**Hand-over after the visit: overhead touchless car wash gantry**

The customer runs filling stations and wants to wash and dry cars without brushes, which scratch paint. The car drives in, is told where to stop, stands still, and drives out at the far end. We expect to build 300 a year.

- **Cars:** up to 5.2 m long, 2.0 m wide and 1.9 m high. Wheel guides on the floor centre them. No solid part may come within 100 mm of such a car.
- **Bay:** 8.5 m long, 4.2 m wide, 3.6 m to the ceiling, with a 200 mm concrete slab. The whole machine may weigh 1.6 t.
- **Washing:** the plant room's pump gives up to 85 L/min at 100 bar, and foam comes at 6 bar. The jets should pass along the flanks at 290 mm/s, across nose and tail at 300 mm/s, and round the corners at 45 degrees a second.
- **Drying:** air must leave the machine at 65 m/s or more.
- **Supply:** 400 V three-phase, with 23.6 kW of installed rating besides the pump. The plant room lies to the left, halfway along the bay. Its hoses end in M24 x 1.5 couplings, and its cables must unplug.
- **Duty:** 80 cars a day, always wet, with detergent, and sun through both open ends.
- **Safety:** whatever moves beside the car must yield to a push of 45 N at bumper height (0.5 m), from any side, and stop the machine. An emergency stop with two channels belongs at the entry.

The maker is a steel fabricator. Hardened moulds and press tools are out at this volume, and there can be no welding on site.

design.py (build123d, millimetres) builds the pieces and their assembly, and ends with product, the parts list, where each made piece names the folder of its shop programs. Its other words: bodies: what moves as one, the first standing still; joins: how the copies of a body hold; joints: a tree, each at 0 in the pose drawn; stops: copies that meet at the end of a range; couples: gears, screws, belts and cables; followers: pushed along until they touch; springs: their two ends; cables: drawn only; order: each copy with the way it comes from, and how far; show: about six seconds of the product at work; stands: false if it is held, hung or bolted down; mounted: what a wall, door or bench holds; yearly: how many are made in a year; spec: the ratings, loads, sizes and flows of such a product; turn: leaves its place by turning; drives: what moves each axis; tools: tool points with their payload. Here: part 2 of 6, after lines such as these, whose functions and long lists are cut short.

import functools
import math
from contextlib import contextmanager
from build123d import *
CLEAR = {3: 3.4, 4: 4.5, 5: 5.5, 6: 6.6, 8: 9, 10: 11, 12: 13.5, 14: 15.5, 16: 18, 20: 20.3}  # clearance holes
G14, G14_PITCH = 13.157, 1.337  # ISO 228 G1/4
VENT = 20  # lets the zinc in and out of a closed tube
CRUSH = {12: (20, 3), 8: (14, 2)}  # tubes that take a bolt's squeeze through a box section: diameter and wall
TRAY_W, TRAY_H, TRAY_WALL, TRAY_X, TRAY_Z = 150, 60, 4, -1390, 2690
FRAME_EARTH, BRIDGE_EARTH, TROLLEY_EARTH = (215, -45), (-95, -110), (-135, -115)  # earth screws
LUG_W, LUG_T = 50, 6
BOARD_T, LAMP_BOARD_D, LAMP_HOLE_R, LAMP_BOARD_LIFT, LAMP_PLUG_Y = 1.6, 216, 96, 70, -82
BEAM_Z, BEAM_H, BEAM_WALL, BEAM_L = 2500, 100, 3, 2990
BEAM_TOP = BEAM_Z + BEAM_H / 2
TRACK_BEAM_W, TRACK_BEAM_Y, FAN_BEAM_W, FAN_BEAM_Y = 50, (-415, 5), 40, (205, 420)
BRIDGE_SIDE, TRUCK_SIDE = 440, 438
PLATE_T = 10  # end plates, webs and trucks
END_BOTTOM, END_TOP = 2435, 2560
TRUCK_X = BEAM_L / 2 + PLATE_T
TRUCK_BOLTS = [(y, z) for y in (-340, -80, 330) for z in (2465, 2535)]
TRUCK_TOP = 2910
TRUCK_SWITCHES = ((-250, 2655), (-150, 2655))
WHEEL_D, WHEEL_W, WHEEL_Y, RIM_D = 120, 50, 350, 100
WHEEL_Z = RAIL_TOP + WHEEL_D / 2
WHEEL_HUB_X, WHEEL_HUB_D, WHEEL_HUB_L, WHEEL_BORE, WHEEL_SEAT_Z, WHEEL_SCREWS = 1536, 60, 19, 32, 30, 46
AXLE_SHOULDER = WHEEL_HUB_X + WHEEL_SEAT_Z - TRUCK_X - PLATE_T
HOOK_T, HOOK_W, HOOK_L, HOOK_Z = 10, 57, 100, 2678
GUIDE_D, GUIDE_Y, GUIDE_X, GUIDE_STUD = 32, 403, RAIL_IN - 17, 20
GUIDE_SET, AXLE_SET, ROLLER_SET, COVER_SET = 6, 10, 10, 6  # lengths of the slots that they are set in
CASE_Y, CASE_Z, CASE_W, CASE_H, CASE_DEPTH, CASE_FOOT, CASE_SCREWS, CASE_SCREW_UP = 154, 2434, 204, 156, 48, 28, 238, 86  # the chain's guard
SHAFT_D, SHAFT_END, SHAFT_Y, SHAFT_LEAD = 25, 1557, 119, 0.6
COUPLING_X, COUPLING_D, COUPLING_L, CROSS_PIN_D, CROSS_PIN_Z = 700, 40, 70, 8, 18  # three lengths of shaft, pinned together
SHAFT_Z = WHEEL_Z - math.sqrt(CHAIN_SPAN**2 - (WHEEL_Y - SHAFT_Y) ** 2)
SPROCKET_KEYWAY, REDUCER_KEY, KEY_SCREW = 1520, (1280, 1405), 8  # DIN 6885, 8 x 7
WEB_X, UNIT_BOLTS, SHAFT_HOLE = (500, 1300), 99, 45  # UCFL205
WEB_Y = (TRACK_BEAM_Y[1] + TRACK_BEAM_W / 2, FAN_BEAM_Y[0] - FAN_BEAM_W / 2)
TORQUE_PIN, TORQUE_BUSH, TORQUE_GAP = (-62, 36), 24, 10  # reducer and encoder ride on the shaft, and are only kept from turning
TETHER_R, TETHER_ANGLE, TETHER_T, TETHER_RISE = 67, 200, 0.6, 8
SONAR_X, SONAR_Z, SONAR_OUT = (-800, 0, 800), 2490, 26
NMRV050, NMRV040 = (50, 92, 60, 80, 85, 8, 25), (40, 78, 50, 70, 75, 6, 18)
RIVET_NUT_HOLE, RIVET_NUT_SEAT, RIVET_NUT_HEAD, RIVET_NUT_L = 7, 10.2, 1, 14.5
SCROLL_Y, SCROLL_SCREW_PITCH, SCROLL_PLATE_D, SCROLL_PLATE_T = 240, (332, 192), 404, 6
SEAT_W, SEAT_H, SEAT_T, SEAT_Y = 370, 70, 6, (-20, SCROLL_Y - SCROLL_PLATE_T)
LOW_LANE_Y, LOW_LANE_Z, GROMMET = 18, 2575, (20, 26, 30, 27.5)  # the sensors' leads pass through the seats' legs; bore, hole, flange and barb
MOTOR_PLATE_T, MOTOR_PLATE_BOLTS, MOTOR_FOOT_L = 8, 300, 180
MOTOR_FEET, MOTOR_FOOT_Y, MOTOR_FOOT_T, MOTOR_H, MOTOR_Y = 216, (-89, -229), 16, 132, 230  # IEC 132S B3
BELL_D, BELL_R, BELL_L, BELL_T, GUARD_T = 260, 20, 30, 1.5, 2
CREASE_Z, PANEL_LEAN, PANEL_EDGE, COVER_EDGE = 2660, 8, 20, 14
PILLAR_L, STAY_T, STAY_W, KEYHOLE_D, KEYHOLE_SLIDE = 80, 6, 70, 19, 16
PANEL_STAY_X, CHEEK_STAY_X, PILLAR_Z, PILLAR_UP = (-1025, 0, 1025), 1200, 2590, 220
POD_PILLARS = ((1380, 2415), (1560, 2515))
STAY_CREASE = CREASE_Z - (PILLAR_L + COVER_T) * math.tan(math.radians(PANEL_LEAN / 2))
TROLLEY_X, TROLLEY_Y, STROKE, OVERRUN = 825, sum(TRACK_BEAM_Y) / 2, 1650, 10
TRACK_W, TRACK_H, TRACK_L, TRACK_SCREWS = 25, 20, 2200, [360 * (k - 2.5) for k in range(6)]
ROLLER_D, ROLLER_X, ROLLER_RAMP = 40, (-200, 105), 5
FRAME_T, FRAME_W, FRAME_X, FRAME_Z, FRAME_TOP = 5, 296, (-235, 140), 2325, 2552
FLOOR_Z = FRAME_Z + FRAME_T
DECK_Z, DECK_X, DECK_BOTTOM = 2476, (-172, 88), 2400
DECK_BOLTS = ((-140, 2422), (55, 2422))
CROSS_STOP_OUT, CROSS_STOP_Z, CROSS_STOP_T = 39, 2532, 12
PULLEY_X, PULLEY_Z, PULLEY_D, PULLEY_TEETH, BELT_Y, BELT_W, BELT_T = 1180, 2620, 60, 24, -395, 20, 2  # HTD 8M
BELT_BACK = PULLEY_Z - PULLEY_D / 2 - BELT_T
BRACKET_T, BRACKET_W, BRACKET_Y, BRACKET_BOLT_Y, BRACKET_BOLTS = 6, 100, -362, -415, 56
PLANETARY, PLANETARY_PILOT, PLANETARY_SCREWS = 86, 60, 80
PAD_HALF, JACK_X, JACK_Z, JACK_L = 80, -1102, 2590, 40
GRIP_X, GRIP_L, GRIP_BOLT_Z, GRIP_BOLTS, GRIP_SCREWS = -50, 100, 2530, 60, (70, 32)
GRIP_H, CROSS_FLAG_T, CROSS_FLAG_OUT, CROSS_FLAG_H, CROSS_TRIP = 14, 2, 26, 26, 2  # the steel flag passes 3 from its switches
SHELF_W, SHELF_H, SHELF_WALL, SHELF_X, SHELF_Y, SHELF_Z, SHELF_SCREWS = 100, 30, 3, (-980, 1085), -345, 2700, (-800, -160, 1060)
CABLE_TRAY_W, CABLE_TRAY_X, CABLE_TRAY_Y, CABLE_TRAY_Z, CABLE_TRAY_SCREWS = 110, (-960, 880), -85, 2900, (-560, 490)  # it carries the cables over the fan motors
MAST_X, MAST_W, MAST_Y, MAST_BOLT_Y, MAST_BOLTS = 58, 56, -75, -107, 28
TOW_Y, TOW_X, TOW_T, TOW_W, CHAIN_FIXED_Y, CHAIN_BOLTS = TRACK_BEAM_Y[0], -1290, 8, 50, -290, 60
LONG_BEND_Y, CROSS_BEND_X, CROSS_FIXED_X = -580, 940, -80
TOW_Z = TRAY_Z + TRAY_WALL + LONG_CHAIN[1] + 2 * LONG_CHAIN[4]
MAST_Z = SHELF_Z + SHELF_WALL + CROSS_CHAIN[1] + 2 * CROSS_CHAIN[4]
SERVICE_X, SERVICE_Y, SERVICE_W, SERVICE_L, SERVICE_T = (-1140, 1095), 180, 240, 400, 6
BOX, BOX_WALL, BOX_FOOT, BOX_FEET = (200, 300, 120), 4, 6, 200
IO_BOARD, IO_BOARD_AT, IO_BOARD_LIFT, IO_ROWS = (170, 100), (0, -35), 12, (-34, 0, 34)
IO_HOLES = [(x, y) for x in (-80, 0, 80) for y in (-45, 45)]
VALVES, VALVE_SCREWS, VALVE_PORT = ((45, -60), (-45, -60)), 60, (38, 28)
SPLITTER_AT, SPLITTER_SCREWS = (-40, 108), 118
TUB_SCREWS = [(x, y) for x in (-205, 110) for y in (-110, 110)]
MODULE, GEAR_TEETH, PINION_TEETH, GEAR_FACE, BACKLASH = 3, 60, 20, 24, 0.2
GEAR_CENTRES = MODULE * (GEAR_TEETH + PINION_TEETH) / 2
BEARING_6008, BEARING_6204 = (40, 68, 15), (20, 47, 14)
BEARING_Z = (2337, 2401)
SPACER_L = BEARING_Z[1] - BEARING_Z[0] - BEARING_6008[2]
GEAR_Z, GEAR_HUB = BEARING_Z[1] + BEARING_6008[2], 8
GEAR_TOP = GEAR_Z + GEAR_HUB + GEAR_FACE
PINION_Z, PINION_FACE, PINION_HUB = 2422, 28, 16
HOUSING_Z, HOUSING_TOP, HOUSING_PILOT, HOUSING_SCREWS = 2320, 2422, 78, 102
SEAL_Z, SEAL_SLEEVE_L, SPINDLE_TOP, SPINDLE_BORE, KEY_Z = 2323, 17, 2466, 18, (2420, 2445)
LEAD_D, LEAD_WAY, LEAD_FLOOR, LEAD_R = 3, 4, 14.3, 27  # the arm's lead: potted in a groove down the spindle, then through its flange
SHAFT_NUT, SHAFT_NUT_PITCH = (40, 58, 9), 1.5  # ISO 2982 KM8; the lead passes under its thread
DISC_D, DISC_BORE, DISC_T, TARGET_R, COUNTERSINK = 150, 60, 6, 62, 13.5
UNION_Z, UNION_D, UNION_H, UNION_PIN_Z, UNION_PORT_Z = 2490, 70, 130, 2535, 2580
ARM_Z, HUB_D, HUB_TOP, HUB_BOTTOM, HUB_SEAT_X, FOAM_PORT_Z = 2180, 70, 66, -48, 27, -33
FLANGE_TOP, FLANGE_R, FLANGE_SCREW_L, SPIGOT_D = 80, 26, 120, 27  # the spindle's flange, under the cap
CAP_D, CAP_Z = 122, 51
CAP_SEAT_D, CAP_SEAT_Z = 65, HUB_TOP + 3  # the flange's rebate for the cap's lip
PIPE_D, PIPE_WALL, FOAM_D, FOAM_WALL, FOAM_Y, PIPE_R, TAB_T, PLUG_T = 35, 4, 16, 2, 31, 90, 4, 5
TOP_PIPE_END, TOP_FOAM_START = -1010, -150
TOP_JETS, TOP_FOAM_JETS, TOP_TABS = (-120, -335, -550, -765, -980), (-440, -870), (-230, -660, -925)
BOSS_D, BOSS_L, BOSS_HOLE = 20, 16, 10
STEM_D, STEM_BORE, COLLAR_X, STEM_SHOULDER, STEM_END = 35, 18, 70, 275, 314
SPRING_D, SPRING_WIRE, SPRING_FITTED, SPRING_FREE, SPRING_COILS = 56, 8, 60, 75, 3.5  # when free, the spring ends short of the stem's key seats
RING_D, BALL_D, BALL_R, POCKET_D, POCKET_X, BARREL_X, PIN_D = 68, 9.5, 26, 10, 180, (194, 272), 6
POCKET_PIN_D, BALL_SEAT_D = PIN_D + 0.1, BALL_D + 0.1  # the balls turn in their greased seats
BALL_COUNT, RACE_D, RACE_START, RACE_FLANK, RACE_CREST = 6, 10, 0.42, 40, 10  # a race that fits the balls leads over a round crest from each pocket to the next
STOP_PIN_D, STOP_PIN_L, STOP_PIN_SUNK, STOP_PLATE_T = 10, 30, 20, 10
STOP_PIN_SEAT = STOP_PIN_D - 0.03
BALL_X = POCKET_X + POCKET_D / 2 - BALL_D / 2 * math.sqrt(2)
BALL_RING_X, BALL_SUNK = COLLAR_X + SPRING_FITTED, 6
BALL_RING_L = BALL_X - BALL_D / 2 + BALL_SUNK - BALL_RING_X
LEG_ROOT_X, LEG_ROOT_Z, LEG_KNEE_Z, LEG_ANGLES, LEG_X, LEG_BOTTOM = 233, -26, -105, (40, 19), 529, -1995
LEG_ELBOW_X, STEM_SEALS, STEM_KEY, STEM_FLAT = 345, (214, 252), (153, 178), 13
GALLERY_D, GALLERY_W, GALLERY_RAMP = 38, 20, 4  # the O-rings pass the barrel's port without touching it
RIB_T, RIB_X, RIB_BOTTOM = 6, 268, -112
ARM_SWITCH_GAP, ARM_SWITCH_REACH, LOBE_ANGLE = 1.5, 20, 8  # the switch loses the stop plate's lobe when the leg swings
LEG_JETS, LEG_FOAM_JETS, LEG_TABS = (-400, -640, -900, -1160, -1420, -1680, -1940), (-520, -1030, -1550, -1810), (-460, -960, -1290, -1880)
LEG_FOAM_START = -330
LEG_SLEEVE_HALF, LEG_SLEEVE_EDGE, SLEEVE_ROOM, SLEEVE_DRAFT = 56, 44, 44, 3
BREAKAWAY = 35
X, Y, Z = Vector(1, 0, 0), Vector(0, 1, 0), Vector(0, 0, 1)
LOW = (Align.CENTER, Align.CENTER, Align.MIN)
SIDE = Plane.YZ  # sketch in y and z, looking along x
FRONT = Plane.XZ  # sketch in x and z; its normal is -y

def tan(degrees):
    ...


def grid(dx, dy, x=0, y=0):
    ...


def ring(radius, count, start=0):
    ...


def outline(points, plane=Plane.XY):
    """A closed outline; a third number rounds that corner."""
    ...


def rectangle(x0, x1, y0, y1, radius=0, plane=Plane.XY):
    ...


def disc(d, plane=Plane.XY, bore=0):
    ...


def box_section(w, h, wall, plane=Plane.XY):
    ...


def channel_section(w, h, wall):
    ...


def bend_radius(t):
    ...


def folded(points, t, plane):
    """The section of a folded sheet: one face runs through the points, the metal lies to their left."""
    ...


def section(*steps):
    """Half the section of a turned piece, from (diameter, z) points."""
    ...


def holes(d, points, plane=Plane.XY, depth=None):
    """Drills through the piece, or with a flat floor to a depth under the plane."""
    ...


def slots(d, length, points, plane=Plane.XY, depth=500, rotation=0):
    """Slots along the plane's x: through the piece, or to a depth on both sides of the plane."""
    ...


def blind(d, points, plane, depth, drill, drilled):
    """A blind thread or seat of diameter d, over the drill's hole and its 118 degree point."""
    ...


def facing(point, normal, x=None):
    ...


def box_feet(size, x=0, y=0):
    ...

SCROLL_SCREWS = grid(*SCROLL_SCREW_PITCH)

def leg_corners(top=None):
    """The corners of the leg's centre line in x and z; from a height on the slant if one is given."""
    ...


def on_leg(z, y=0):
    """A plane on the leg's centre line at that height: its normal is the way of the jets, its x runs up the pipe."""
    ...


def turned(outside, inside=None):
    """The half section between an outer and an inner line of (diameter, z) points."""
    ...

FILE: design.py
def groove(z0, z1, floor, mouth):
    return section((floor, z0), (mouth, z0), (mouth, z1), (floor, z1))


def keyway(z0, z1, width, floor):
    """A key's seat with round ends, in a shaft along z, open toward +x."""
    with BuildSketch(SIDE.offset(floor)) as seat:
        with Locations((0, (z0 + z1) / 2)):
            SlotOverall(z1 - z0, width, rotation=90)
    return seat.sketch


def make_track_beam():
    with BuildPart() as beam:
        extrude(box_section(TRACK_BEAM_W, BEAM_H, BEAM_WALL, SIDE), BEAM_L / 2, both=True)
        holes(CRUSH[8][0], [(x, 0) for x in TRACK_SCREWS], FRONT)
    return beam.part


def make_fan_beam():
    with BuildPart() as beam:
        extrude(box_section(FAN_BEAM_W, BEAM_H, BEAM_WALL, SIDE), BEAM_L / 2, both=True)
    return beam.part


def shifted_down(points, by=BEAM_Z):
    return [(y, z - by, *radius) for y, z, *radius in points]


def make_end_plate():
    with BuildPart() as plate:  # y along x, z along y, from the beams' axis
        extrude(rectangle(-BRIDGE_SIDE, BRIDGE_SIDE, END_BOTTOM - BEAM_Z, END_TOP - BEAM_Z, 6), PLATE_T)
        holes(CLEAR[12], shifted_down(TRUCK_BOLTS))
        holes(CLEAR[14], grid(UNIT_BOLTS, 0, SHAFT_Y, SHAFT_Z - BEAM_Z))
        holes(SHAFT_HOLE, [(SHAFT_Y, SHAFT_Z - BEAM_Z)])
        holes(VENT, [(y, 0) for y in TRACK_BEAM_Y + FAN_BEAM_Y])
    return plate.part


def make_web():
    with BuildPart() as web:  # from the cross shaft's axis
        extrude(rectangle(WEB_Y[0] - SHAFT_Y, WEB_Y[1] - SHAFT_Y, END_BOTTOM - SHAFT_Z, BEAM_TOP - 1 - SHAFT_Z), PLATE_T)
        holes(SHAFT_HOLE, [(0, 0)])
        holes(CLEAR[14], grid(UNIT_BOLTS, 0))
        holes(TORQUE_BUSH, [TORQUE_PIN])
        holes(CLEAR[6], ring(TETHER_R, 1, TETHER_ANGLE))
    return web.part


TRAVEL_SCREWS = ring(NMRV050[4] / 2, 4, 45)


def make_torque_arm():
    with BuildPart() as arm:  # from the cross shaft's axis, as the web
        with BuildSketch():
            Circle(NMRV050[4] / 2 + 12)
            SlotCenterPoint(Vector(TORQUE_PIN) / 2, TORQUE_PIN, 32)
        extrude(amount=PLATE_T)
        holes(SHAFT_HOLE, [(0, 0)])
        holes(CLEAR[8], TRAVEL_SCREWS)
        holes(10, [TORQUE_PIN])
    return arm.part


def make_sonar_lug():
    with BuildPart() as lug:
        extrude(outline([(-LUG_W / 2, 0), (LUG_W / 2, 0), (LUG_W / 2, SONAR_OUT + 24, 15), (-LUG_W / 2, SONAR_OUT + 24, 15)]), LUG_T)
        holes(30, [(0, SONAR_OUT)])
    return lug.part


def make_truck():
    half = [(TRUCK_SIDE, END_BOTTOM, 6), (TRUCK_SIDE, 2790, 20), (WHEEL_Y + 40, TRUCK_TOP, 30), (WHEEL_Y - 40, TRUCK_TOP, 30), (WHEEL_Y - 170, 2730, 60)]
    with BuildPart() as truck:
        extrude(outline(shifted_down(half + [(-y, z, r) for y, z, r in reversed(half)])), PLATE_T)
        extrude(outline(shifted_down([(-70, 2595, 20), (230, 2595, 20), (230, 2680, 20), (-70, 2680, 20)])), PLATE_T, mode=Mode.SUBTRACT)
        holes(CLEAR[12], shifted_down(TRUCK_BOLTS))
        holes(CLEAR[20], [(-WHEEL_Y, WHEEL_Z - BEAM_Z)])
        slots(CLEAR[20], AXLE_SET, [(WHEEL_Y, WHEEL_Z - BEAM_Z)])  # the driven axle slides to tighten its chain
        slots(SHAFT_HOLE, UNIT_BOLTS, [(SHAFT_Y, SHAFT_Z - BEAM_Z)])  # clears the shaft and its bearing's bolts
        holes(18, shifted_down(TRUCK_SWITCHES))
        holes(6, grid(CASE_SCREWS, 0, CASE_Y, CASE_Z + CASE_SCREW_UP - BEAM_Z))
    return truck.part


def make_chain_guard():
    half, foot, bend = CASE_W / 2, CASE_W / 2 + CASE_FOOT, bend_radius(GUARD_T)
    with BuildPart() as guard:  # it stands on the truck's face, with y upward
        extrude(folded([(-foot, 0), (-half, 0), (-half, CASE_DEPTH), (half, CASE_DEPTH), (half, 0), (foot, 0)], GUARD_T, FRONT), -CASE_H)
        extrude(folded([(-bend, 0), (-bend, CASE_DEPTH), (10, CASE_DEPTH)], GUARD_T, SIDE), half - bend - 2, both=True)  # floor; its corners drain
        holes(CLEAR[6], grid(CASE_SCREWS, 0, 0, CASE_SCREW_UP))
    return guard.part


def make_hook():
    with BuildPart() as hook:  # x from the truck's face, y from its nose
        extrude(outline([(0, 0), (HOOK_W, 0, 8), (HOOK_W, -HOOK_L, 8), (0, -HOOK_L)]), HOOK_T)
        slots(CLEAR[10], GUIDE_SET, [(GUIDE_X - TRUCK_X - PLATE_T + GUIDE_SET / 4, GUIDE_Y - TRUCK_SIDE)])  # the roller is set to the rails' gauge
    return hook.part


WHEEL_L, WHEEL_CLIP_Z = WHEEL_HUB_L + WHEEL_W, WHEEL_SEAT_Z + 2 * BEARING_6204[2]
WHEEL_OUT = [(WHEEL_HUB_D - 2, 0), (WHEEL_HUB_D, 1), (WHEEL_HUB_D, WHEEL_HUB_L), (RIM_D - 2, WHEEL_HUB_L), (RIM_D, WHEEL_HUB_L + 1), (RIM_D, WHEEL_L - 1), (RIM_D - 2, WHEEL_L)]
WHEEL_IN = [(WHEEL_BORE, 0), (WHEEL_BORE, WHEEL_SEAT_Z), (BEARING_6204[1], WHEEL_SEAT_Z), (BEARING_6204[1], WHEEL_L - 1), (BEARING_6204[1] + 2, WHEEL_L)]
WHEEL_GROOVE = (WHEEL_CLIP_Z, WHEEL_CLIP_Z + 1.85, 49.5)  # DIN 472, 47
TREAD_KEY = (50, 56, RIM_D - 3)  # the tread flows into it
WHEEL_TAPS = ring(WHEEL_SCREWS / 2, 4, 45)


def make_wheel():
    with BuildPart() as wheel:
        revolve(turned(WHEEL_OUT, WHEEL_IN))
        revolve(groove(*WHEEL_GROOVE, 40), mode=Mode.SUBTRACT)
        revolve(groove(*TREAD_KEY, RIM_D), mode=Mode.SUBTRACT)
        blind(6, WHEEL_TAPS, facing((0, 0, 0), -Z), 12, 5, 16)
    return wheel.part


def make_tread():
    z0, z1 = WHEEL_HUB_L + 1, WHEEL_L - 1
    with BuildPart() as tread:
        revolve(section((RIM_D, z0), (WHEEL_D - 6, z0), (WHEEL_D, z0 + 3), (WHEEL_D, z1 - 3), (WHEEL_D - 6, z1), (RIM_D, z1)))
        revolve(groove(*TREAD_KEY, RIM_D))
    return tread.part


AXLE_CLIP_Z = AXLE_SHOULDER + 2 * BEARING_6204[2]
AXLE_OUT = [(17, -24), (20, -22.5), (20, 0), (44, 0), (45, 0.5), (45, 5), (28, 5), (28, AXLE_SHOULDER), (20, AXLE_SHOULDER), (20, AXLE_CLIP_Z + 4), (18, AXLE_CLIP_Z + 5)]
AXLE_GROOVE = (AXLE_CLIP_Z, AXLE_CLIP_Z + 1.3, 19)  # DIN 471, 20


def make_axle():
    with BuildPart() as axle:
        revolve(turned(AXLE_OUT))
        revolve(groove(*AXLE_GROOVE, 22), mode=Mode.SUBTRACT)
    return axle.part


def sleeve_lines(outside, bore, length, edge=0.5):
    return [(outside - 2 * edge, 0), (outside, edge), (outside, length - edge), (outside - 2 * edge, length)], [(bore + 2 * edge, 0), (bore, edge), (bore, length - edge), (bore + 2 * edge, length)]


SHAFT_KEYWAYS = ((2 * REDUCER_KEY[0] - REDUCER_KEY[1] - 4, REDUCER_KEY[1]), (SPROCKET_KEYWAY, SHAFT_END + 6))
SHAFT_KEY_FLOOR, CROSS_PINS = SHAFT_D / 2 - 4, (COUPLING_X - CROSS_PIN_Z, COUPLING_X + CROSS_PIN_Z)
COUPLING = sleeve_lines(COUPLING_D, SHAFT_D + 0.05, COUPLING_L, 1)


def make_middle_shaft():
    with BuildPart() as shaft:
        Cylinder(SHAFT_D / 2, 2 * COUPLING_X)
        chamfer(shaft.edges().filter_by(GeomType.CIRCLE), SHAFT_LEAD)
        holes(CROSS_PIN_D, grid(0, 2 * CROSS_PINS[0]), SIDE)
    return shaft.part


def make_end_shaft():
    with BuildPart() as shaft:  # z from the middle of the bridge
        extrude(disc(SHAFT_D, Plane.XY.offset(COUPLING_X + 1)), SHAFT_END - COUPLING_X - 1)
        chamfer(shaft.edges().filter_by(GeomType.CIRCLE), SHAFT_LEAD)
        for z0, z1 in SHAFT_KEYWAYS:  # the reducer's is twice as long as its key, which is slid in; the sprocket's runs out
            extrude(keyway(z0, z1, 8, SHAFT_KEY_FLOOR), 5, mode=Mode.SUBTRACT)
        blind(3, [(0, REDUCER_KEY[0] + KEY_SCREW)], SIDE.offset(SHAFT_KEY_FLOOR), 6.5, 2.5, 8.5)
        holes(CROSS_PIN_D, [(0, CROSS_PINS[1])], SIDE)
    return shaft.part


def make_coupling():
    with BuildPart() as coupling:
        revolve(turned(*COUPLING))
        holes(CROSS_PIN_D, grid(0, 2 * CROSS_PIN_Z, 0, COUPLING_L / 2), SIDE)
    return coupling.part


def foot_holes(pitch):
    return [p for y in MOTOR_FOOT_Y for p in grid(pitch, 0, 0, y)]


def make_fan_seat():
    with BuildPart() as seat:  # y from the motor's shoulder
        extrude(folded([(SEAT_W / 2, 0), (SEAT_W / 2, SEAT_H), (-SEAT_W / 2, SEAT_H), (-SEAT_W / 2, 0)], SEAT_T, FRONT.offset(MOTOR_Y - SEAT_Y[1])), SEAT_Y[1] - SEAT_Y[0])
        holes(CLEAR[10], foot_holes(MOTOR_PLATE_BOLTS))
        holes(26, foot_holes(MOTOR_FEET))  # room for the heads of the motor's bolts
        extrude(rectangle(-65, 65, MOTOR_FOOT_Y[1] + 10, -45, 20), SEAT_H, mode=Mode.SUBTRACT)
        holes(GROMMET[1], [(LOW_LANE_Y - MOTOR_Y, LOW_LANE_Z - BEAM_TOP)], SIDE)
    return seat.part


def make_motor_plate():
    half, middle = MOTOR_PLATE_BOLTS / 2 + 16, sum(MOTOR_FOOT_Y) / 2
    with BuildPart() as plate:  # goes under the motor on the bench, and brings the bolts out beside it; y from the motor's shoulder
        extrude(rectangle(-half, half, middle - MOTOR_FOOT_L / 2, middle + MOTOR_FOOT_L / 2, 8), MOTOR_PLATE_T)
        extrude(rectangle(-65, 65, middle - 55, middle + 55, 20), MOTOR_PLATE_T, mode=Mode.SUBTRACT)
        holes(CLEAR[10], foot_holes(MOTOR_FEET) + foot_holes(MOTOR_PLATE_BOLTS))
    return plate.part


def make_scroll_plate():
    with BuildPart() as plate:
        extrude(disc(SCROLL_PLATE_D, bore=76), SCROLL_PLATE_T)
        holes(CLEAR[5], SCROLL_SCREWS)
    return plate.part


def make_fan_guard():
    with BuildPart() as guard:
        extrude(disc(SCROLL_PLATE_D), GUARD_T)
        with BuildSketch():
            for radius in range(BELL_D // 2 + BELL_R, 35, -8):  # too narrow for a finger, and three quarters open
                Circle(radius)
                Circle(radius - 6, mode=Mode.SUBTRACT)
            with PolarLocations(0, 3, angular_range=180):
                Rectangle(SCROLL_PLATE_D, 6, mode=Mode.SUBTRACT)
        extrude(amount=GUARD_T, mode=Mode.SUBTRACT)
        holes(CLEAR[5], SCROLL_SCREWS)
    return guard.part


def upper_pillar():
    """The seat of a stay's upper pillar, in the stay's frame: y = 0 is the beam's face, and the cover lies toward -y."""
    lean = math.radians(PANEL_LEAN)
    return facing((0, PILLAR_UP * math.sin(lean) - STAY_T, STAY_CREASE - BEAM_Z + PILLAR_UP * math.cos(lean)), (0, -math.cos(lean), math.sin(lean)), X)


def make_cover_stay():
    tip = upper_pillar().from_local_coords((0, 25, 0))
    with BuildPart() as stay:
        extrude(folded([(tip.Y, tip.Z), (-STAY_T, STAY_CREASE - BEAM_Z), (-STAY_T, 15 - BEAM_H / 2)], STAY_T, SIDE), STAY_W / 2, both=True)
        for seat in (facing((0, -STAY_T, PILLAR_Z - BEAM_Z), -Y), upper_pillar()):  # keyholes: the cover hooks on, and can grow in the sun
            slots(CLEAR[8], 2 * KEYHOLE_SLIDE + COVER_SET, [(0, 0)], seat, STAY_T)
            holes(KEYHOLE_D, [(0, 0)], seat, STAY_T)
    return stay.part


def make_pod_stay():
    (x0, z0), (x1, z1) = POD_PILLARS
    with BuildPart() as stay:  # x from the inner pillar
        extrude(outline([(x - x0, z - BEAM_Z, 8) for x, z in ((x0 - 22, z0 - 22), (x0 + 22, z0 - 22), (x1 + 22, z1 - 22), (x1 + 22, z1 + 22), (x0 - 22, z1 + 22))]), STAY_T)
        holes(CLEAR[8], [(x - x0, z - BEAM_Z) for x, z in POD_PILLARS])
    return stay.part


def make_tow_arm():
    rise = TOW_Z - BEAM_TOP
    with BuildPart() as arm:
        extrude(folded([(TRAY_X - TOW_X - CHAIN_BOLTS / 2 - 20, rise), (0, rise), (0, 0)], TOW_T, FRONT), TOW_W / 2, both=True)
        holes(CLEAR[8], grid(CHAIN_BOLTS, 0, TRAY_X - TOW_X, 0))
    return arm.part


VALVE_HOLES = [p for x, y in VALVES for p in grid(VALVE_SCREWS, 0, x, y)]


def make_service_deck():
    with BuildPart() as deck:  # one carries the valves, the other the junction box
        extrude(rectangle(-SERVICE_W / 2, SERVICE_W / 2, -SERVICE_L / 2, SERVICE_L / 2 - 45, 10), SERVICE_T)
        holes(4, box_feet(BOX))
        holes(6, [*VALVE_HOLES, BRIDGE_EARTH])
    return deck.part


def make_sensor_board():
    with BuildPart() as board:
        extrude(rectangle(-IO_BOARD[0] / 2, IO_BOARD[0] / 2, -IO_BOARD[1] / 2, IO_BOARD[1] / 2), BOARD_T)
        holes(3.2, IO_HOLES)
    return board.part


# ---------------------------------------------------------------- cross axis


def make_track():
    with BuildPart() as track:
        Box(TRACK_L, TRACK_W, TRACK_H)
        holes(8, [(x, 0) for x in TRACK_SCREWS], FRONT)
    return track.part


def make_cross_stop():
    with BuildPart() as stop:  # x from the beam's face
        extrude(outline([(0, -18), (CROSS_STOP_OUT + 22, -18, 8), (CROSS_STOP_OUT + 22, 17, 8), (0, 17)]), CROSS_STOP_T)
        holes(CLEAR[8], [(CROSS_STOP_OUT, 0)])
    return stop.part


def make_pulley_pad():
    with BuildPart() as pad:  # y from the bolts
        extrude(rectangle(-PAD_HALF, PAD_HALF, -BRIDGE_SIDE + 6 - BRACKET_BOLT_Y, BRACKET_Y + 14 - BRACKET_BOLT_Y, 4), PLATE_T)
        holes(8, grid(BRACKET_BOLTS, 0))
    return pad.part


BRACKET_Z, PLANETARY_HOLES = BEAM_TOP + PLATE_T, ring(PLANETARY_SCREWS / 2, 4, 45)
BRACKET_FACE = FRONT.offset(BRACKET_BOLT_Y - BRACKET_Y)


def bracket_section():
    return folded([(-18, 0), (BRACKET_Y - BRACKET_BOLT_Y, 0), (BRACKET_Y - BRACKET_BOLT_Y, PULLEY_Z - BRACKET_Z + 45)], BRACKET_T, SIDE)


def make_drive_bracket():
    with BuildPart() as bracket:
        extrude(bracket_section(), BRACKET_W / 2, both=True)
        holes(CLEAR[8], grid(BRACKET_BOLTS, 0), Plane.XY.offset(BRACKET_T), BRACKET_T)
        holes(PLANETARY_PILOT + 0.3, [(0, PULLEY_Z - BRACKET_Z)], BRACKET_FACE)
        holes(CLEAR[6], [(x, z + PULLEY_Z - BRACKET_Z) for x, z in PLANETARY_HOLES], BRACKET_FACE)
    return bracket.part


def make_idler_bracket():
    with BuildPart() as bracket:
        extrude(bracket_section(), BRACKET_W / 2, both=True)
        slots(CLEAR[8], 16, grid(BRACKET_BOLTS, 0), depth=BRACKET_T)  # let the jack screw tighten the belt
        holes(12.3, [(0, PULLEY_Z - BRACKET_Z)], BRACKET_FACE)
    return bracket.part


def make_jack_lug():
    with BuildPart() as lug:
        extrude(outline([(-14, 0), (14, 0), (14, JACK_Z - BRACKET_Z + 14, 6), (-14, JACK_Z - BRACKET_Z + 14, 6)]), PLATE_T)
        holes(8, [(0, JACK_Z - BRACKET_Z)])
    return lug.part


GRIP_Y = BELT_Y - TROLLEY_Y


def make_belt_bracket():
    top = BELT_BACK - GRIP_BOLT_Z
    with BuildPart() as bracket:  # y from the trolley's side, z from its bolts
        extrude(folded([(GRIP_Y + FRAME_W / 2 - 24, top), (0, top), (0, -14)][::-1], FRAME_T, SIDE), GRIP_L / 2, both=True)
        holes(CLEAR[8], grid(GRIP_BOLTS, 0), FRONT)
        holes(CLEAR[6], grid(*GRIP_SCREWS, 0, GRIP_Y + FRAME_W / 2))
    return bracket.part


def make_cross_flag():
    with BuildPart() as flag:  # lies on the belt's clamp, and hangs down before the switches
        extrude(folded([(-CROSS_FLAG_OUT, -CROSS_FLAG_H), (-CROSS_FLAG_OUT, 0), (22.5, 0)], CROSS_FLAG_T, SIDE), GRIP_L / 2, both=True)
        holes(CLEAR[6], grid(*GRIP_SCREWS))
    return flag.part


def make_shelf_post():
    with BuildPart() as post:  # y from the shelf's middle
        extrude(folded([(30, SHELF_Z - BEAM_TOP), (8 - BRIDGE_SIDE - SHELF_Y, SHELF_Z - BEAM_TOP), (8 - BRIDGE_SIDE - SHELF_Y, 0)], LUG_T, SIDE), 20, both=True)
        holes(6, [(0, 0)])
    return post.part


def make_chain_shelf():
    with BuildPart() as shelf:
        extrude(channel_section(SHELF_W, SHELF_H, SHELF_WALL), SHELF_X[1] - SHELF_X[0])
        holes(CLEAR[6], [(x - SHELF_X[0], 0) for x in SHELF_SCREWS] + grid(0, MAST_BOLTS, CROSS_FIXED_X - SHELF_X[0], 0))
    return shelf.part


def make_tray_post():
    back, top = TRACK_BEAM_Y[1] - CABLE_TRAY_Y, CABLE_TRAY_Z - BEAM_TOP
    with BuildPart() as post:  # y from the cable tray's middle
        extrude(folded([(back, 0), (back, top), (-30, top)], LUG_T, SIDE), 20, both=True)
        holes(6, [(0, 0)])
    return post.part


def make_cable_tray():
    with BuildPart() as run:
        extrude(channel_section(CABLE_TRAY_W, SHELF_H, SHELF_WALL), CABLE_TRAY_X[1] - CABLE_TRAY_X[0])
        holes(CLEAR[6], [(x - CABLE_TRAY_X[0], 0) for x in CABLE_TRAY_SCREWS])
    return run.part


ROLLER_Z = (BEAM_Z + (TRACK_H + ROLLER_D) / 2, BEAM_Z - (TRACK_H + ROLLER_D) / 2)
# the rollers slide out of the frame's ends along these ways; the lower ones are pushed up their ramps to the track
ROLLERS = [(x, z, Vector(end, 0, -tan(ROLLER_RAMP) * (z < BEAM_Z)).normalized()) for end, x in zip((-1, 1), ROLLER_X) for z in ROLLER_Z]
HOUSING_TAPS, TARGETS, SENSOR_RING = ring(HOUSING_SCREWS / 2, 6), ring(TARGET_R, 3, 45), ring(TARGET_R, 4, 45)
REDUCER_SCREWS = [(x - GEAR_CENTRES, y) for x, y in ring(NMRV040[4] / 2, 4, 45)]


def make_trolley_frame():
    half, top = FRAME_W / 2, FRAME_TOP - FRAME_Z
    with BuildPart() as frame:
        extrude(folded([(-half, top), (-half, 0), (half, 0), (half, top)], FRAME_T, SIDE.offset(FRAME_X[0])), FRAME_X[1] - FRAME_X[0])
        holes(HOUSING_PILOT + 0.2, [(0, 0)])
        holes(CLEAR[8], HOUSING_TAPS)
        holes(5, TUB_SCREWS)
        for x, z, way in ROLLERS:
            slots(12.3, 60, [(30 - ROLLER_SET * (z < BEAM_Z), 0)], facing((x, 0, z - FRAME_Z), Y, way))
        holes(CLEAR[8], shifted_down(DECK_BOLTS, FRAME_Z), FRONT)
        holes(CLEAR[8], grid(GRIP_BOLTS, 0, GRIP_X, GRIP_BOLT_Z - FRAME_Z), FRONT)
    return frame.part


def make_trolley_deck():
    half, drop = FRAME_W / 2 - FRAME_T, DECK_BOTTOM - DECK_Z
    with BuildPart() as deck:
        extrude(folded([(half, drop), (half, 0), (-half, 0), (-half, drop)], FRAME_T, SIDE.offset(DECK_X[0])), DECK_X[1] - DECK_X[0])
        holes(58, [(0, 0)])
        holes(60.2, [(-GEAR_CENTRES, 0)])
        holes(CLEAR[6], REDUCER_SCREWS)
        holes(12, SENSOR_RING)
        holes(CLEAR[6], [*grid(MAST_BOLTS, 0, MAST_X, MAST_BOLT_Y), TROLLEY_EARTH])
        holes(4, grid(SPLITTER_SCREWS, 0, *SPLITTER_AT))
        holes(CLEAR[8], shifted_down(DECK_BOLTS, DECK_Z), FRONT)  # their play sets the gears' backlash
    return deck.part


MAST_CHAIN_Y = SHELF_Y - TROLLEY_Y


def make_mast():
    top = MAST_Z - DECK_Z + FRAME_T
    with BuildPart() as mast:  # y from its back
        extrude(folded([(MAST_BOLT_Y - MAST_Y - 13, 0), (0, 0), (0, top), (MAST_CHAIN_Y - MAST_Y - 28, top)], FRAME_T, SIDE), MAST_W / 2, both=True)
        holes(CLEAR[6], grid(MAST_BOLTS, 0, 0, MAST_BOLT_Y - MAST_Y), Plane.XY.offset(FRAME_T), FRAME_T)
        holes(CLEAR[6], grid(0, MAST_BOLTS, 0, MAST_CHAIN_Y - MAST_Y), Plane.XY.offset(top), FRAME_T)
    return mast.part


def make_union_stay():
    with BuildPart() as stay:  # a loose eye round the union's pin
        extrude(outline([(MAST_Y, -16), (16, -16, 8), (16, 16, 8), (MAST_Y, 16)]), FRAME_T)
        holes(8.4, [(0, 0)])
    return stay.part


# ---------------------------------------------------------------- turning axis

HOUSING_L, HOUSING_SEAT = HOUSING_TOP - HOUSING_Z, BEARING_Z[0] - HOUSING_Z
HOUSING_FOOT = FLOOR_Z - HOUSING_Z
HOUSING_OUT = [(HOUSING_PILOT - 2, 0), (HOUSING_PILOT, 1), (HOUSING_PILOT, HOUSING_FOOT), (118, HOUSING_FOOT), (118, HOUSING_FOOT + 12), (84, HOUSING_FOOT + 12), (84, HOUSING_L - 1), (82, HOUSING_L)]
HOUSING_IN = [(63.6, 0), (62, 0.8), (62, HOUSING_SEAT), (BEARING_6008[1], HOUSING_SEAT), (BEARING_6008[1], HOUSING_L - 1), (BEARING_6008[1] + 2, HOUSING_L)]
HOUSING_GROOVE = (GEAR_Z - HOUSING_Z, GEAR_Z - HOUSING_Z + 2.65, 71)  # DIN 472, 68


def make_spindle_housing():
    with BuildPart() as housing:
        revolve(turned(HOUSING_OUT, HOUSING_IN))
        revolve(groove(*HOUSING_GROOVE, 60), mode=Mode.SUBTRACT)
        holes(8, HOUSING_TAPS)
    return housing.part


INNER_SPACER, OUTER_SPACER = sleeve_lines(48, 40.2, SPACER_L), sleeve_lines(67.8, 61, SPACER_L)


def make_inner_spacer():
    with BuildPart() as spacer:
        revolve(turned(*INNER_SPACER))
    return spacer.part


def make_outer_spacer():
    with BuildPart() as spacer:
        revolve(turned(*OUTER_SPACER))
    return spacer.part


SEAL_SLEEVE = sleeve_lines(45, 40.05, SEAL_SLEEVE_L)


def make_seal_sleeve():
    with BuildPart() as sleeve:  # bridges the lead's groove under the lip seal
        revolve(turned(*SEAL_SLEEVE))
    return sleeve.part


SPINDLE_END, SPINDLE_COLLAR, SPINDLE_NUT_Z, SPINDLE_L = HUB_TOP - 22, BEARING_Z[0] - SEAL_SLEEVE_L - ARM_Z, GEAR_TOP - ARM_Z - 0.5, SPINDLE_TOP - ARM_Z  # z from the top bar's axis

SPINDLE_OUT = [(SPIGOT_D - 2, SPINDLE_END), (SPIGOT_D - 0.1, SPINDLE_END + 1.5), (SPIGOT_D - 0.1, HUB_TOP), (CAP_SEAT_D, HUB_TOP), (CAP_SEAT_D, CAP_SEAT_Z),
               (HUB_D - 1, CAP_SEAT_Z), (HUB_D, CAP_SEAT_Z + 0.5), (HUB_D, FLANGE_TOP - 0.5), (HUB_D - 1, FLANGE_TOP),
               (39, FLANGE_TOP), (35, FLANGE_TOP + 4), (35, SPINDLE_COLLAR - 8), (44, SPINDLE_COLLAR - 4), (44, SPINDLE_COLLAR),
               (BEARING_6008[0], SPINDLE_COLLAR), (SHAFT_NUT[0], SPINDLE_L - 1), (SHAFT_NUT[0] - 2, SPINDLE_L)]
SPINDLE_IN = [(SPINDLE_BORE, SPINDLE_END), (SPINDLE_BORE, SPINDLE_L - 26 - 2.25 / tan(59)), (22.5, SPINDLE_L - 26), (22.5, SPINDLE_L - 20), (24, SPINDLE_L - 20), (24, SPINDLE_L)]
SPINDLE_SEAL_Z = SPINDLE_END + 7
SPINDLE_GROOVES = [(SPINDLE_SEAL_Z - 1.6, SPINDLE_SEAL_Z + 1.6, 23), (SPINDLE_NUT_Z, SPINDLE_NUT_Z + 3.15, 37.7)]  # O-ring 23 x 2.5, thread relief
SPINDLE_KEYWAY = (KEY_Z[0] - ARM_Z, KEY_Z[1] - ARM_Z, 12, 15)  # DIN 6885, 12 x 8
SPINDLE_LEAD_WAY = (FLANGE_TOP + 16, SPINDLE_L - 2, LEAD_WAY, LEAD_FLOOR)
FLANGE_SCREWS, FLANGE_DOWEL = ring(FLANGE_R, 4, 45), [(0, -FLANGE_R)]


def make_spindle():
    with BuildPart() as spindle:
        revolve(turned(SPINDLE_OUT, SPINDLE_IN))
        for cut in SPINDLE_GROOVES:
            revolve(groove(*cut, HUB_D), mode=Mode.SUBTRACT)
        extrude(keyway(*SPINDLE_KEYWAY), 6, mode=Mode.SUBTRACT)
        extrude(keyway(*SPINDLE_LEAD_WAY).rotate(Axis.Z, 90), 10, mode=Mode.SUBTRACT)  # on the neutral axis of the jets' moment
        for d, points in ((8, FLANGE_SCREWS), (POCKET_PIN_D, FLANGE_DOWEL), (6, [(0, LEAD_R)])):
            holes(d, points, Plane.XY.offset(FLANGE_TOP), FLANGE_TOP - HUB_TOP)
    return spindle.part


def gear_outline(teeth, z):
    """Involute teeth of 20 degrees, one of them on +x."""
    pitch = MODULE * teeth / 2
    base, tip, root = pitch * math.cos(math.radians(20)), pitch + MODULE, pitch - 1.25 * MODULE
    involute = lambda r: math.sqrt(max(r * r / base / base - 1, 0)) - math.acos(min(base / r, 1))
    half = lambda r: (math.pi * MODULE / 2 - BACKLASH) / 2 / pitch + involute(pitch) - involute(r)
    start = max(base, root + 0.35 * MODULE)
    foot = half(start) + 0.38 * MODULE / root
    fillet_rise = 0.3 * (start - root)
    spot = lambda r, a: (r * math.cos(a), r * math.sin(a))
    with BuildSketch(Plane.XY.offset(z)) as wheel:
        with BuildLine(mode=Mode.PRIVATE) as tooth:
            for s in (-1, 1):
                ThreePointArc(*(spot(r, s * half(r)) for r in (start, (start + tip) / 2, tip)))
                ThreePointArc(spot(root, s * foot), spot(root + fillet_rise, s * (0.7 * half(start) + 0.3 * foot)), spot(start, s * half(start)))
            RadiusArc(spot(tip, half(tip)), spot(tip, -half(tip)), tip)
            RadiusArc(spot(root, 2 * math.pi / teeth - foot), spot(root, foot), root)
        make_face([edge.rotate(Axis.Z, 360 * k / teeth) for k in range(teeth) for edge in tooth.edges()])
    return wheel.sketch


GEAR_L, GEAR_OD, PINION_L, PINION_OD = GEAR_HUB + GEAR_FACE, MODULE * (GEAR_TEETH + 2), PINION_FACE + PINION_HUB, MODULE * (PINION_TEETH + 2)
GEAR_OUT, GEAR_IN = [(52, 0), (52, GEAR_HUB), (GEAR_OD, GEAR_HUB), (GEAR_OD, GEAR_L)], [(41, 0), (40.08, 0.5), (40.08, GEAR_L - 0.5), (41, GEAR_L)]
PINION_OUT, PINION_IN = [(PINION_OD, 0), (PINION_OD, PINION_FACE), (42, PINION_FACE), (42, PINION_L - 1), (40, PINION_L)], [(19, 0), (18, 0.5), (18, PINION_L - 0.5), (19, PINION_L)]
GEAR_KEYWAY, PINION_KEYWAY, PINION_SCREW_Z = (12, 23.3), (6, 11.8), PINION_FACE + PINION_HUB / 2


def hub_keyway(width, floor):
    return rectangle(0, floor, -width / 2, width / 2)


def make_gear():
    with BuildPart() as gear:
        extrude(gear_outline(GEAR_TEETH, GEAR_HUB), GEAR_FACE, dir=Z)
        Cylinder(GEAR_OUT[0][0] / 2, GEAR_HUB, align=LOW)
        revolve(turned(GEAR_IN), mode=Mode.SUBTRACT)
        extrude(hub_keyway(*GEAR_KEYWAY), GEAR_L, mode=Mode.SUBTRACT)
        holes(6, TARGETS)
    return gear.part


def make_pinion():
    with BuildPart() as pinion:
        extrude(gear_outline(PINION_TEETH, 0), PINION_FACE, dir=Z)
        revolve(turned(PINION_OUT[2:]))
        revolve(turned(PINION_IN), mode=Mode.SUBTRACT)
        extrude(hub_keyway(*PINION_KEYWAY), PINION_L, mode=Mode.SUBTRACT)
        holes(6, [(0, PINION_SCREW_Z)], SIDE.offset(21), 12)
    return pinion.part


def make_target_disc():
    with BuildPart() as target:
        extrude(disc(DISC_D, bore=DISC_BORE), DISC_T)
        with Locations(*[(x, y, DISC_T) for x, y in TARGETS]):
            CounterSinkHole(CLEAR[6] / 2, COUNTERSINK / 2, counter_sink_angle=90)
    return target.part


# ---------------------------------------------------------------- arm

HUB_OUT = [(HUB_D - 2, HUB_BOTTOM), (HUB_D, HUB_BOTTOM + 1), (HUB_D, HUB_TOP - 1), (HUB_D - 2, HUB_TOP)]
HUB_WELL, HUB_WELL_D, HUB_STEP, HUB_CHAMBER, FOAM_TUBE_D = -39, 8.5, -28, -10, 10  # the foam tube stands on the step, above the ports
HUB_IN = [(0, HUB_BOTTOM), (0, HUB_WELL - HUB_WELL_D / 2 / tan(59)), (HUB_WELL_D, HUB_WELL), (HUB_WELL_D, HUB_STEP), (FOAM_TUBE_D + 0.1, HUB_STEP), (FOAM_TUBE_D + 0.1, HUB_CHAMBER), (22, HUB_CHAMBER),
          (22, SPINDLE_END - 2), (SPIGOT_D, SPINDLE_END - 2), (SPIGOT_D, HUB_TOP - 4), (SPIGOT_D + 3, HUB_TOP)]
HUB_SPOT_X, HUB_SCREW_Z, HUB_LEAD_WAY = 33, FLANGE_TOP - FLANGE_SCREW_L, (-6, HUB_TOP + 6, 6, LEAD_R - 3)


def make_hub():
    with BuildPart() as hub:
        revolve(turned(HUB_OUT, HUB_IN))
        holes(STEM_BORE, [(0, 0)], SIDE)
        holes(6, [(0, FOAM_PORT_Z)], SIDE)
        holes(CLEAR[8], FLANGE_SCREWS)
        holes(14, FLANGE_SCREWS, facing((0, 0, HUB_BOTTOM), -Z), HUB_SCREW_Z - HUB_BOTTOM)
        blind(PIN_D, FLANGE_DOWEL, Plane.XY.offset(HUB_TOP), 10, PIN_D - 0.2, 10.5)
        extrude(keyway(*HUB_LEAD_WAY).rotate(Axis.Z, 90), 12, mode=Mode.SUBTRACT)
        for hand, seat in ((1, STEM_D), (-1, PIPE_D)):
            holes(seat, [(0, 0)], facing((hand * HUB_D / 2, 0, 0), hand * X), HUB_D / 2 - HUB_SEAT_X)
            holes(20, [(0, 0)], facing((hand * HUB_D / 2, 0, FOAM_PORT_Z), hand * X), HUB_D / 2 - HUB_SPOT_X)
            blind(G14, [(0, 0)], facing((hand * HUB_SPOT_X, 0, FOAM_PORT_Z), hand * X), 10, 11.8, 14)
    return hub.part


FOAM_TUBE_Z, FOAM_TUBE_LEAD = (HUB_STEP, UNION_Z + UNION_H - 18 - ARM_Z), 0.4


def make_foam_tube():
    with BuildPart() as tube:
        extrude(disc(FOAM_TUBE_D, bore=FOAM_TUBE_D - 2), FOAM_TUBE_Z[1] - FOAM_TUBE_Z[0])
        chamfer(tube.edges().filter_by(GeomType.CIRCLE).group_by(SortBy.RADIUS)[-1], FOAM_TUBE_LEAD)
    return tube.part


CAP_L, CAP_BORE = FLANGE_TOP - CAP_Z, HUB_D + 0.1
LIP_D, LIP_Z = CAP_SEAT_D + 0.3, (HUB_TOP - CAP_Z, CAP_SEAT_Z - CAP_Z - 0.2)  # the lip is caught between hub and flange, which meet steel on steel
CAP_OUT = [(CAP_D, 0), (CAP_D, 3), (HUB_D + 6, CAP_L)]
CAP_IN = [(HUB_D + 2, 0), (CAP_BORE, 1), (CAP_BORE, LIP_Z[0]), (LIP_D, LIP_Z[0]), (LIP_D, LIP_Z[1]), (CAP_BORE, LIP_Z[1]), (CAP_BORE, CAP_L - 0.5), (CAP_BORE + 1, CAP_L)]


def make_hub_cap():
    with BuildPart() as cap:
        revolve(turned(CAP_OUT, CAP_IN))
    return cap.part


def straight_pipe(d, wall, start, jets):
    with BuildPart() as pipe:
        extrude(disc(d, SIDE.offset(TOP_PIPE_END), d - 2 * wall), start - TOP_PIPE_END)
        holes(BOSS_HOLE, [(x, 0) for x in jets], facing((0, 0, -d / 2), -Z, X), d / 2)
    return pipe.part


def make_top_pipe():
    return straight_pipe(PIPE_D, PIPE_WALL, -HUB_SEAT_X, TOP_JETS)


def make_top_foam_pipe():
    return straight_pipe(FOAM_D, FOAM_WALL, TOP_FOAM_START, TOP_FOAM_JETS)


def bent_pipe(d, wall, corners, jets):
    with BuildPart() as pipe:
        with BuildLine(FRONT) as path:
            FilletPolyline(*corners, radius=PIPE_R)
        sweep(disc(d, Plane(path.line @ 0, z_dir=path.line % 0), d - 2 * wall), path.line)
        for z in jets:
            holes(BOSS_HOLE, [(0, 0)], on_leg(z).offset(d / 2), d / 2)
    return pipe.part


def make_leg_pipe():
    return bent_pipe(PIPE_D, PIPE_WALL, leg_corners(), LEG_JETS)


def make_leg_foam_pipe():
    return bent_pipe(FOAM_D, FOAM_WALL, leg_corners(LEG_FOAM_START), LEG_FOAM_JETS)


PLUG_BORE = PIPE_D - 2 * PIPE_WALL
PLUG_OUT = [(PLUG_BORE - 1.2, -4), (PLUG_BORE - 0.2, -3.5), (PLUG_BORE - 0.2, 0), (PLUG_BORE + 1, 0), (PIPE_D, PIPE_WALL), (PIPE_D, 7)]


def make_water_plug():
    with BuildPart() as plug:  # its spigot backs a weld through the pipe's whole wall
        revolve(turned(PLUG_OUT))
    return plug.part


def make_leg_rib():
    inner, bend = LEG_ROOT_X + PIPE_D / 2, PIPE_R - PIPE_D / 2
    knee = LEG_KNEE_Z + PIPE_R * tan(LEG_ANGLES[0] / 2)
    with BuildPart() as rib:  # fills the corner between the barrel and the leg's knee, and takes the jets' moment off the root weld
        with BuildSketch():
            with Locations((inner + bend, knee)):
                Circle(bend)
                Rectangle(2 * bend, bend, align=(Align.CENTER, Align.MIN))
            add(outline([(inner - 1, RIB_BOTTOM), (RIB_X, RIB_BOTTOM), (RIB_X, -RING_D / 2), (inner + 4, -RING_D / 2), (inner - 1, -RING_D / 2 - 5)]), mode=Mode.INTERSECT)
        extrude(amount=RIB_T)
    return rib.part


ARM_SWITCH_X, ARM_SWITCH_Z = STEM_SHOULDER + STOP_PLATE_T / 2, -RING_D / 2 - 1 - ARM_SWITCH_GAP - ARM_SWITCH_REACH


def make_switch_tab():
    with BuildPart() as tab:  # from the switch's axis
        extrude(outline([(RIB_X - ARM_SWITCH_X, -12), (13, -12, 6), (13, 12, 6), (RIB_X - ARM_SWITCH_X, 12)]), RIB_T)
        holes(12, [(0, 0)])
    return tab.part


def make_foam_plug():
    with BuildPart() as plug:
        extrude(disc(FOAM_D - 1), PLUG_T)
    return plug.part


def make_pipe_tab():
    with BuildPart() as tab:  # a saddle that holds the two pipes apart and locates the sleeve; y from the water pipe
        extrude(rectangle(-SLEEVE_ROOM / 2, SLEEVE_ROOM / 2, 0, FOAM_Y), TAB_T)
        holes(PIPE_D, [(0, 0)])
        holes(FOAM_D, [(0, FOAM_Y)])
    return tab.part


BOSS_OUT = [(BOSS_HOLE - 0.1, -2.5), (BOSS_HOLE - 0.1, 0), (BOSS_HOLE + 2, 0), (BOSS_D, 4), (BOSS_D, BOSS_L - 0.5), (BOSS_D - 1, BOSS_L)]  # bevelled, so that the weld reaches its root all round
BOSS_IN = [(6, -2.5), (6, 3.5 - 2.9 / tan(59)), (11.8, 3.5), (11.8, BOSS_L - 10), (G14, BOSS_L - 10), (G14, BOSS_L)]


def make_boss():
    with BuildPart() as boss:
        revolve(turned(BOSS_OUT, BOSS_IN))
    return boss.part


STEM_RUN, STEM_NECK = STEM_D - 0.06, STEM_SHOULDER + STOP_PLATE_T - 1  # z is the arm's x
STEM_OUT = [(STEM_RUN - 2, HUB_SEAT_X), (STEM_RUN, HUB_SEAT_X + 1), (STEM_RUN, COLLAR_X - 6), (54, COLLAR_X - 6), (54, COLLAR_X), (STEM_RUN, COLLAR_X), (STEM_RUN, STEM_NECK - 1.5), (STEM_RUN - 2, STEM_NECK),
            (20, STEM_NECK), (20, STEM_END - 1.5), (17, STEM_END)]
STEM_IN = [(STEM_BORE, HUB_SEAT_X), (STEM_BORE, LEG_ROOT_X + 4), (0, LEG_ROOT_X + 4 + STEM_BORE / 2 / tan(59)), (0, STEM_END)]
STEM_GROOVES = [*((z - 1.6, z + 1.6, 31) for z in STEM_SEALS), (LEG_ROOT_X - 9, LEG_ROOT_X + 9, 28)]  # O-rings 31 x 2.5, water gallery
STEM_PORT, STEM_KEYWAY = (11, LEG_ROOT_X - 2), (*STEM_KEY, 10, 12.5)  # DIN 6885, 10 x 8


def make_stem():
    with BuildPart() as stem:
        revolve(turned(STEM_OUT, STEM_IN))
        for cut in STEM_GROOVES:
            revolve(groove(*cut, 36), mode=Mode.SUBTRACT)
        holes(STEM_PORT[0], [(0, STEM_PORT[1])], FRONT)  # on the neutral axis of the jets' moment
        for turn in (0, 180):  # two keys, so that the ball ring slides without side load; two flats for the stop plate
            extrude(keyway(*STEM_KEYWAY).rotate(Axis.Z, turn), 6, mode=Mode.SUBTRACT)
            extrude(rectangle(STEM_FLAT, STEM_D, -STEM_D, STEM_D, plane=Plane.XY.offset(STEM_SHOULDER)).rotate(Axis.Z, turn), STOP_PLATE_T, mode=Mode.SUBTRACT)
    return stem.part


def make_detent_spring():
    with BuildPart() as spring:
        extrude(disc(SPRING_D, bore=SPRING_D - 2 * SPRING_WIRE), SPRING_FITTED)
    return spring.part


BALLS, DOWELS = ring(BALL_R, BALL_COUNT, 180 / BALL_COUNT), ring(BALL_R, 3)
BALL_RING, BALL_RING_KEYWAY = sleeve_lines(RING_D, STEM_D, BALL_RING_L), (41.6, 10.1)
BALL_SEAT_L = BALL_SUNK - BALL_D / 2 + BALL_D / 2 / math.sin(math.radians(59)) - BALL_SEAT_D / 2 / tan(59)  # the ball lies in the drill's cone
POCKET_RING_L, POCKET_PIN_L = BARREL_X[0] - POCKET_X, 8.5
POCKET_RING = sleeve_lines(RING_D, STEM_D + 0.5, POCKET_RING_L)
POCKET_RING[1][:2] = [(STEM_D + 3, 0), (STEM_D + 0.5, 3.5)]  # leads the O-rings in


def race_line(steps=8):
    """The centre line of the race between two pockets, which lie on either side of +x: up one crest, along the flat, and down the next."""
    flank, rise = math.radians(RACE_FLANK), []
    for slope in (flank * (1 - k / steps) for k in range(steps + 1)):
        along, lift = RACE_CREST * (math.sin(flank) - math.sin(slope)), RACE_CREST * (math.cos(slope) - math.cos(flank))
        rise.append(Vector(BALL_R, 0, BALL_X - POCKET_X - RACE_START - lift).rotate(Axis.Z, math.degrees(along / BALL_R) - 180 / BALL_COUNT))
    return rise, [Vector(p.X, -p.Y, p.Z) for p in reversed(rise)]


def make_ball_ring():
    with BuildPart() as carrier:
        revolve(turned(*BALL_RING))
        Box(*BALL_RING_KEYWAY, BALL_RING_L, align=LOW, mode=Mode.SUBTRACT)
        blind(BALL_SEAT_D, BALLS, Plane.XY.offset(BALL_RING_L), BALL_SEAT_L, BALL_SEAT_D, BALL_SEAT_L)
    return carrier.part


def make_pocket_ring():
    rise, fall = race_line()
    with BuildPart() as pockets:
        revolve(turned(*POCKET_RING))
        with Locations(facing((0, 0, 0), -Z, X)), Locations(*BALLS):
            CounterSinkHole(1.5, POCKET_D / 2, counter_sink_angle=90)
        with Locations((0, 0, rise[-1].Z)):
            Torus(BALL_R, RACE_D / 2, mode=Mode.SUBTRACT)
        for line in (rise, fall[::-1]):
            path = Edge.make_spline(line)
            crest = sweep(disc(RACE_D, Plane(path @ 0, x_dir=(path % 0).cross(Z), z_dir=path % 0)), path, mode=Mode.PRIVATE)
            with PolarLocations(0, BALL_COUNT):
                add(crest, mode=Mode.SUBTRACT)
        blind(POCKET_PIN_D, DOWELS, Plane.XY.offset(POCKET_RING_L), POCKET_PIN_L, POCKET_PIN_D, POCKET_PIN_L)
    return pockets.part


BARREL_L, BUSH = BARREL_X[1] - BARREL_X[0], (STEM_D, 39, 12)
BARREL_OUT = sleeve_lines(RING_D, 0, BARREL_L, 1)[0]
BARREL_IN = [(BUSH[1] + 1, 0), (BUSH[1], 0.5), (BUSH[1], BUSH[2]), (STEM_D + 1.2, BUSH[2]), (STEM_D + 0.1, BUSH[2] + 1.5),
             (STEM_D + 0.1, (BARREL_L - GALLERY_W) / 2 - GALLERY_RAMP), (GALLERY_D, (BARREL_L - GALLERY_W) / 2)]
BARREL_IN += [(d, BARREL_L - z) for d, z in reversed(BARREL_IN)]
BARREL_PORT = facing((-RING_D / 2, 0, LEG_ROOT_X - BARREL_X[0]), -X)


def make_barrel():
    with BuildPart() as barrel:  # its -x points down the leg
        revolve(turned(BARREL_OUT, BARREL_IN))
        holes(PIPE_D, [(0, 0)], BARREL_PORT, RING_D / 2 + LEG_ROOT_Z)
        holes(STEM_BORE, [(0, 0)], BARREL_PORT, RING_D / 2)
        blind(PIN_D, DOWELS, facing((0, 0, 0), -Z, X), 10, PIN_D - 0.2, 10.5)
        blind(STOP_PIN_SEAT, DOWELS[:1], Plane.XY.offset(BARREL_L), STOP_PIN_SUNK, STOP_PIN_D - 0.2, STOP_PIN_SUNK + 0.5)
    return barrel.part


THRUST_BORE, THRUST_T, STOP_SLOT = STEM_D + 0.5, STEM_SHOULDER - BARREL_X[1], STOP_PIN_D + 0.4


def make_thrust_washer():
    with BuildPart() as washer:
        extrude(disc(RING_D, bore=THRUST_BORE), THRUST_T)
        holes(STOP_SLOT, DOWELS[:1])
    return washer.part


def make_stop_plate():
    swing = BREAKAWAY - math.degrees(0.2 / BALL_R)
    with BuildPart() as plate:  # sits on the stem's flats; the ends of its slot stop the leg
        with BuildSketch():
            Circle(RING_D / 2 + 1)
            Circle(THRUST_BORE / 2, mode=Mode.SUBTRACT)
            with GridLocations(2 * STEM_FLAT + 0.4 + 6, 1, 2, 1):
                Rectangle(6, STEM_D)
            with BuildLine(mode=Mode.PRIVATE) as track:
                CenterArc((0, 0), BALL_R, -swing, 2 * swing)
            SlotArc(track.edge(), STOP_SLOT, mode=Mode.SUBTRACT)
            for side in (-1, 1):  # leave a lobe for the switch
                edge, clear = (180 + side * angle for angle in (LOBE_ANGLE, BREAKAWAY + 20))
                add(outline([ring(RING_D, 1, edge)[0], (*ring(BALL_R + 1, 1, edge)[0], 2), (*ring(BALL_R + 1, 1, clear)[0], 2), ring(RING_D, 1, clear + side * 20)[0]]), mode=Mode.SUBTRACT)
        extrude(amount=STOP_PLATE_T)
    return plate.part


# ---------------------------------------------------------------- standard parts

HEX = {4: (7, 2.8, 3.2), 5: (8, 3.5, 4.7), 6: (10, 4, 5.2), 8: (13, 5.3, 6.8), 10: (16, 6.4, 8.4), 12: (18, 7.5, 10.8), 14: (21, 8.8, 12.8), 16: (24, 10, 14.8), 20: (30, 12.5, 18), 24: (30, 0, 8)}  # across flats, head, nut
SOCKET_HEAD = {3: (5.5, 2.5), 4: (7, 3), 6: (10, 5), 8: (13, 6)}  # head, key


def hexagon(flats, z=0):
    with BuildSketch(Plane.XY.offset(z)) as sketch:
        RegularPolygon(flats / 2, 6, major_radius=False)
    return sketch.sketch


def rod(d, z0, z1, plane=Plane.XY, mode=Mode.ADD):
    extrude(disc(d, plane.offset(z0)), z1 - z0, mode=mode)


def block(x0, x1, y0, y1, z0, z1, radius=0, mode=Mode.ADD):
    extrude(rectangle(x0, x1, y0, y1, radius, Plane.XY.offset(z0)), z1 - z0, mode=mode)


def make_bolt(d, length):
    with BuildPart() as bolt:
        extrude(hexagon(HEX[d][0]), HEX[d][1])
        rod(d, -length, 0)
    return bolt.part


def make_cap_screw(d, length):
    with BuildPart() as screw:
        revolve(turned([(d, -length), (d, 0), (SOCKET_HEAD[d][0], 0), (SOCKET_HEAD[d][0], d)]))
        extrude(hexagon(SOCKET_HEAD[d][1], 0.45 * d), d, mode=Mode.SUBTRACT)
    return screw.part


def make_button_screw(d, length):
    with BuildPart() as screw:
        revolve(turned([(d, -length), (d, 0), (1.75 * d, 0), (1.75 * d, 0.08 * d), (1.4 * d, 0.3 * d), (0.75 * d, 0.55 * d)]))
        extrude(hexagon(round(0.64 * d), 0.2 * d), d, mode=Mode.SUBTRACT)
    return screw.part


def make_countersunk_screw(d, length):
    with BuildPart() as screw:
        revolve(turned([(d, -length), (d, -0.62 * d), (2.24 * d, 0)]))
        extrude(hexagon(round(0.64 * d)), -0.4 * d, mode=Mode.SUBTRACT)
    return screw.part


def make_set_screw(d, length):
    with BuildPart() as screw:
        revolve(turned([(0.3 * d, -length), (d, 0.35 * d - length), (d, 0)]))
        extrude(hexagon(d / 2), -d / 2, mode=Mode.SUBTRACT)
    return screw.part


def make_rivet_nut():
    body = RIVET_NUT_HOLE - 0.1
    with BuildPart() as nut:  # as it is before its neck is folded
        revolve(turned([(body, -RIVET_NUT_L), (body, 0), (10, 0), (10, RIVET_NUT_HEAD)], [(5, -RIVET_NUT_L), (5, -9), (5.6, -9), (5.6, RIVET_NUT_HEAD)]))
    return nut.part


TAG_END, TAG_UP = 26.5, 3.4
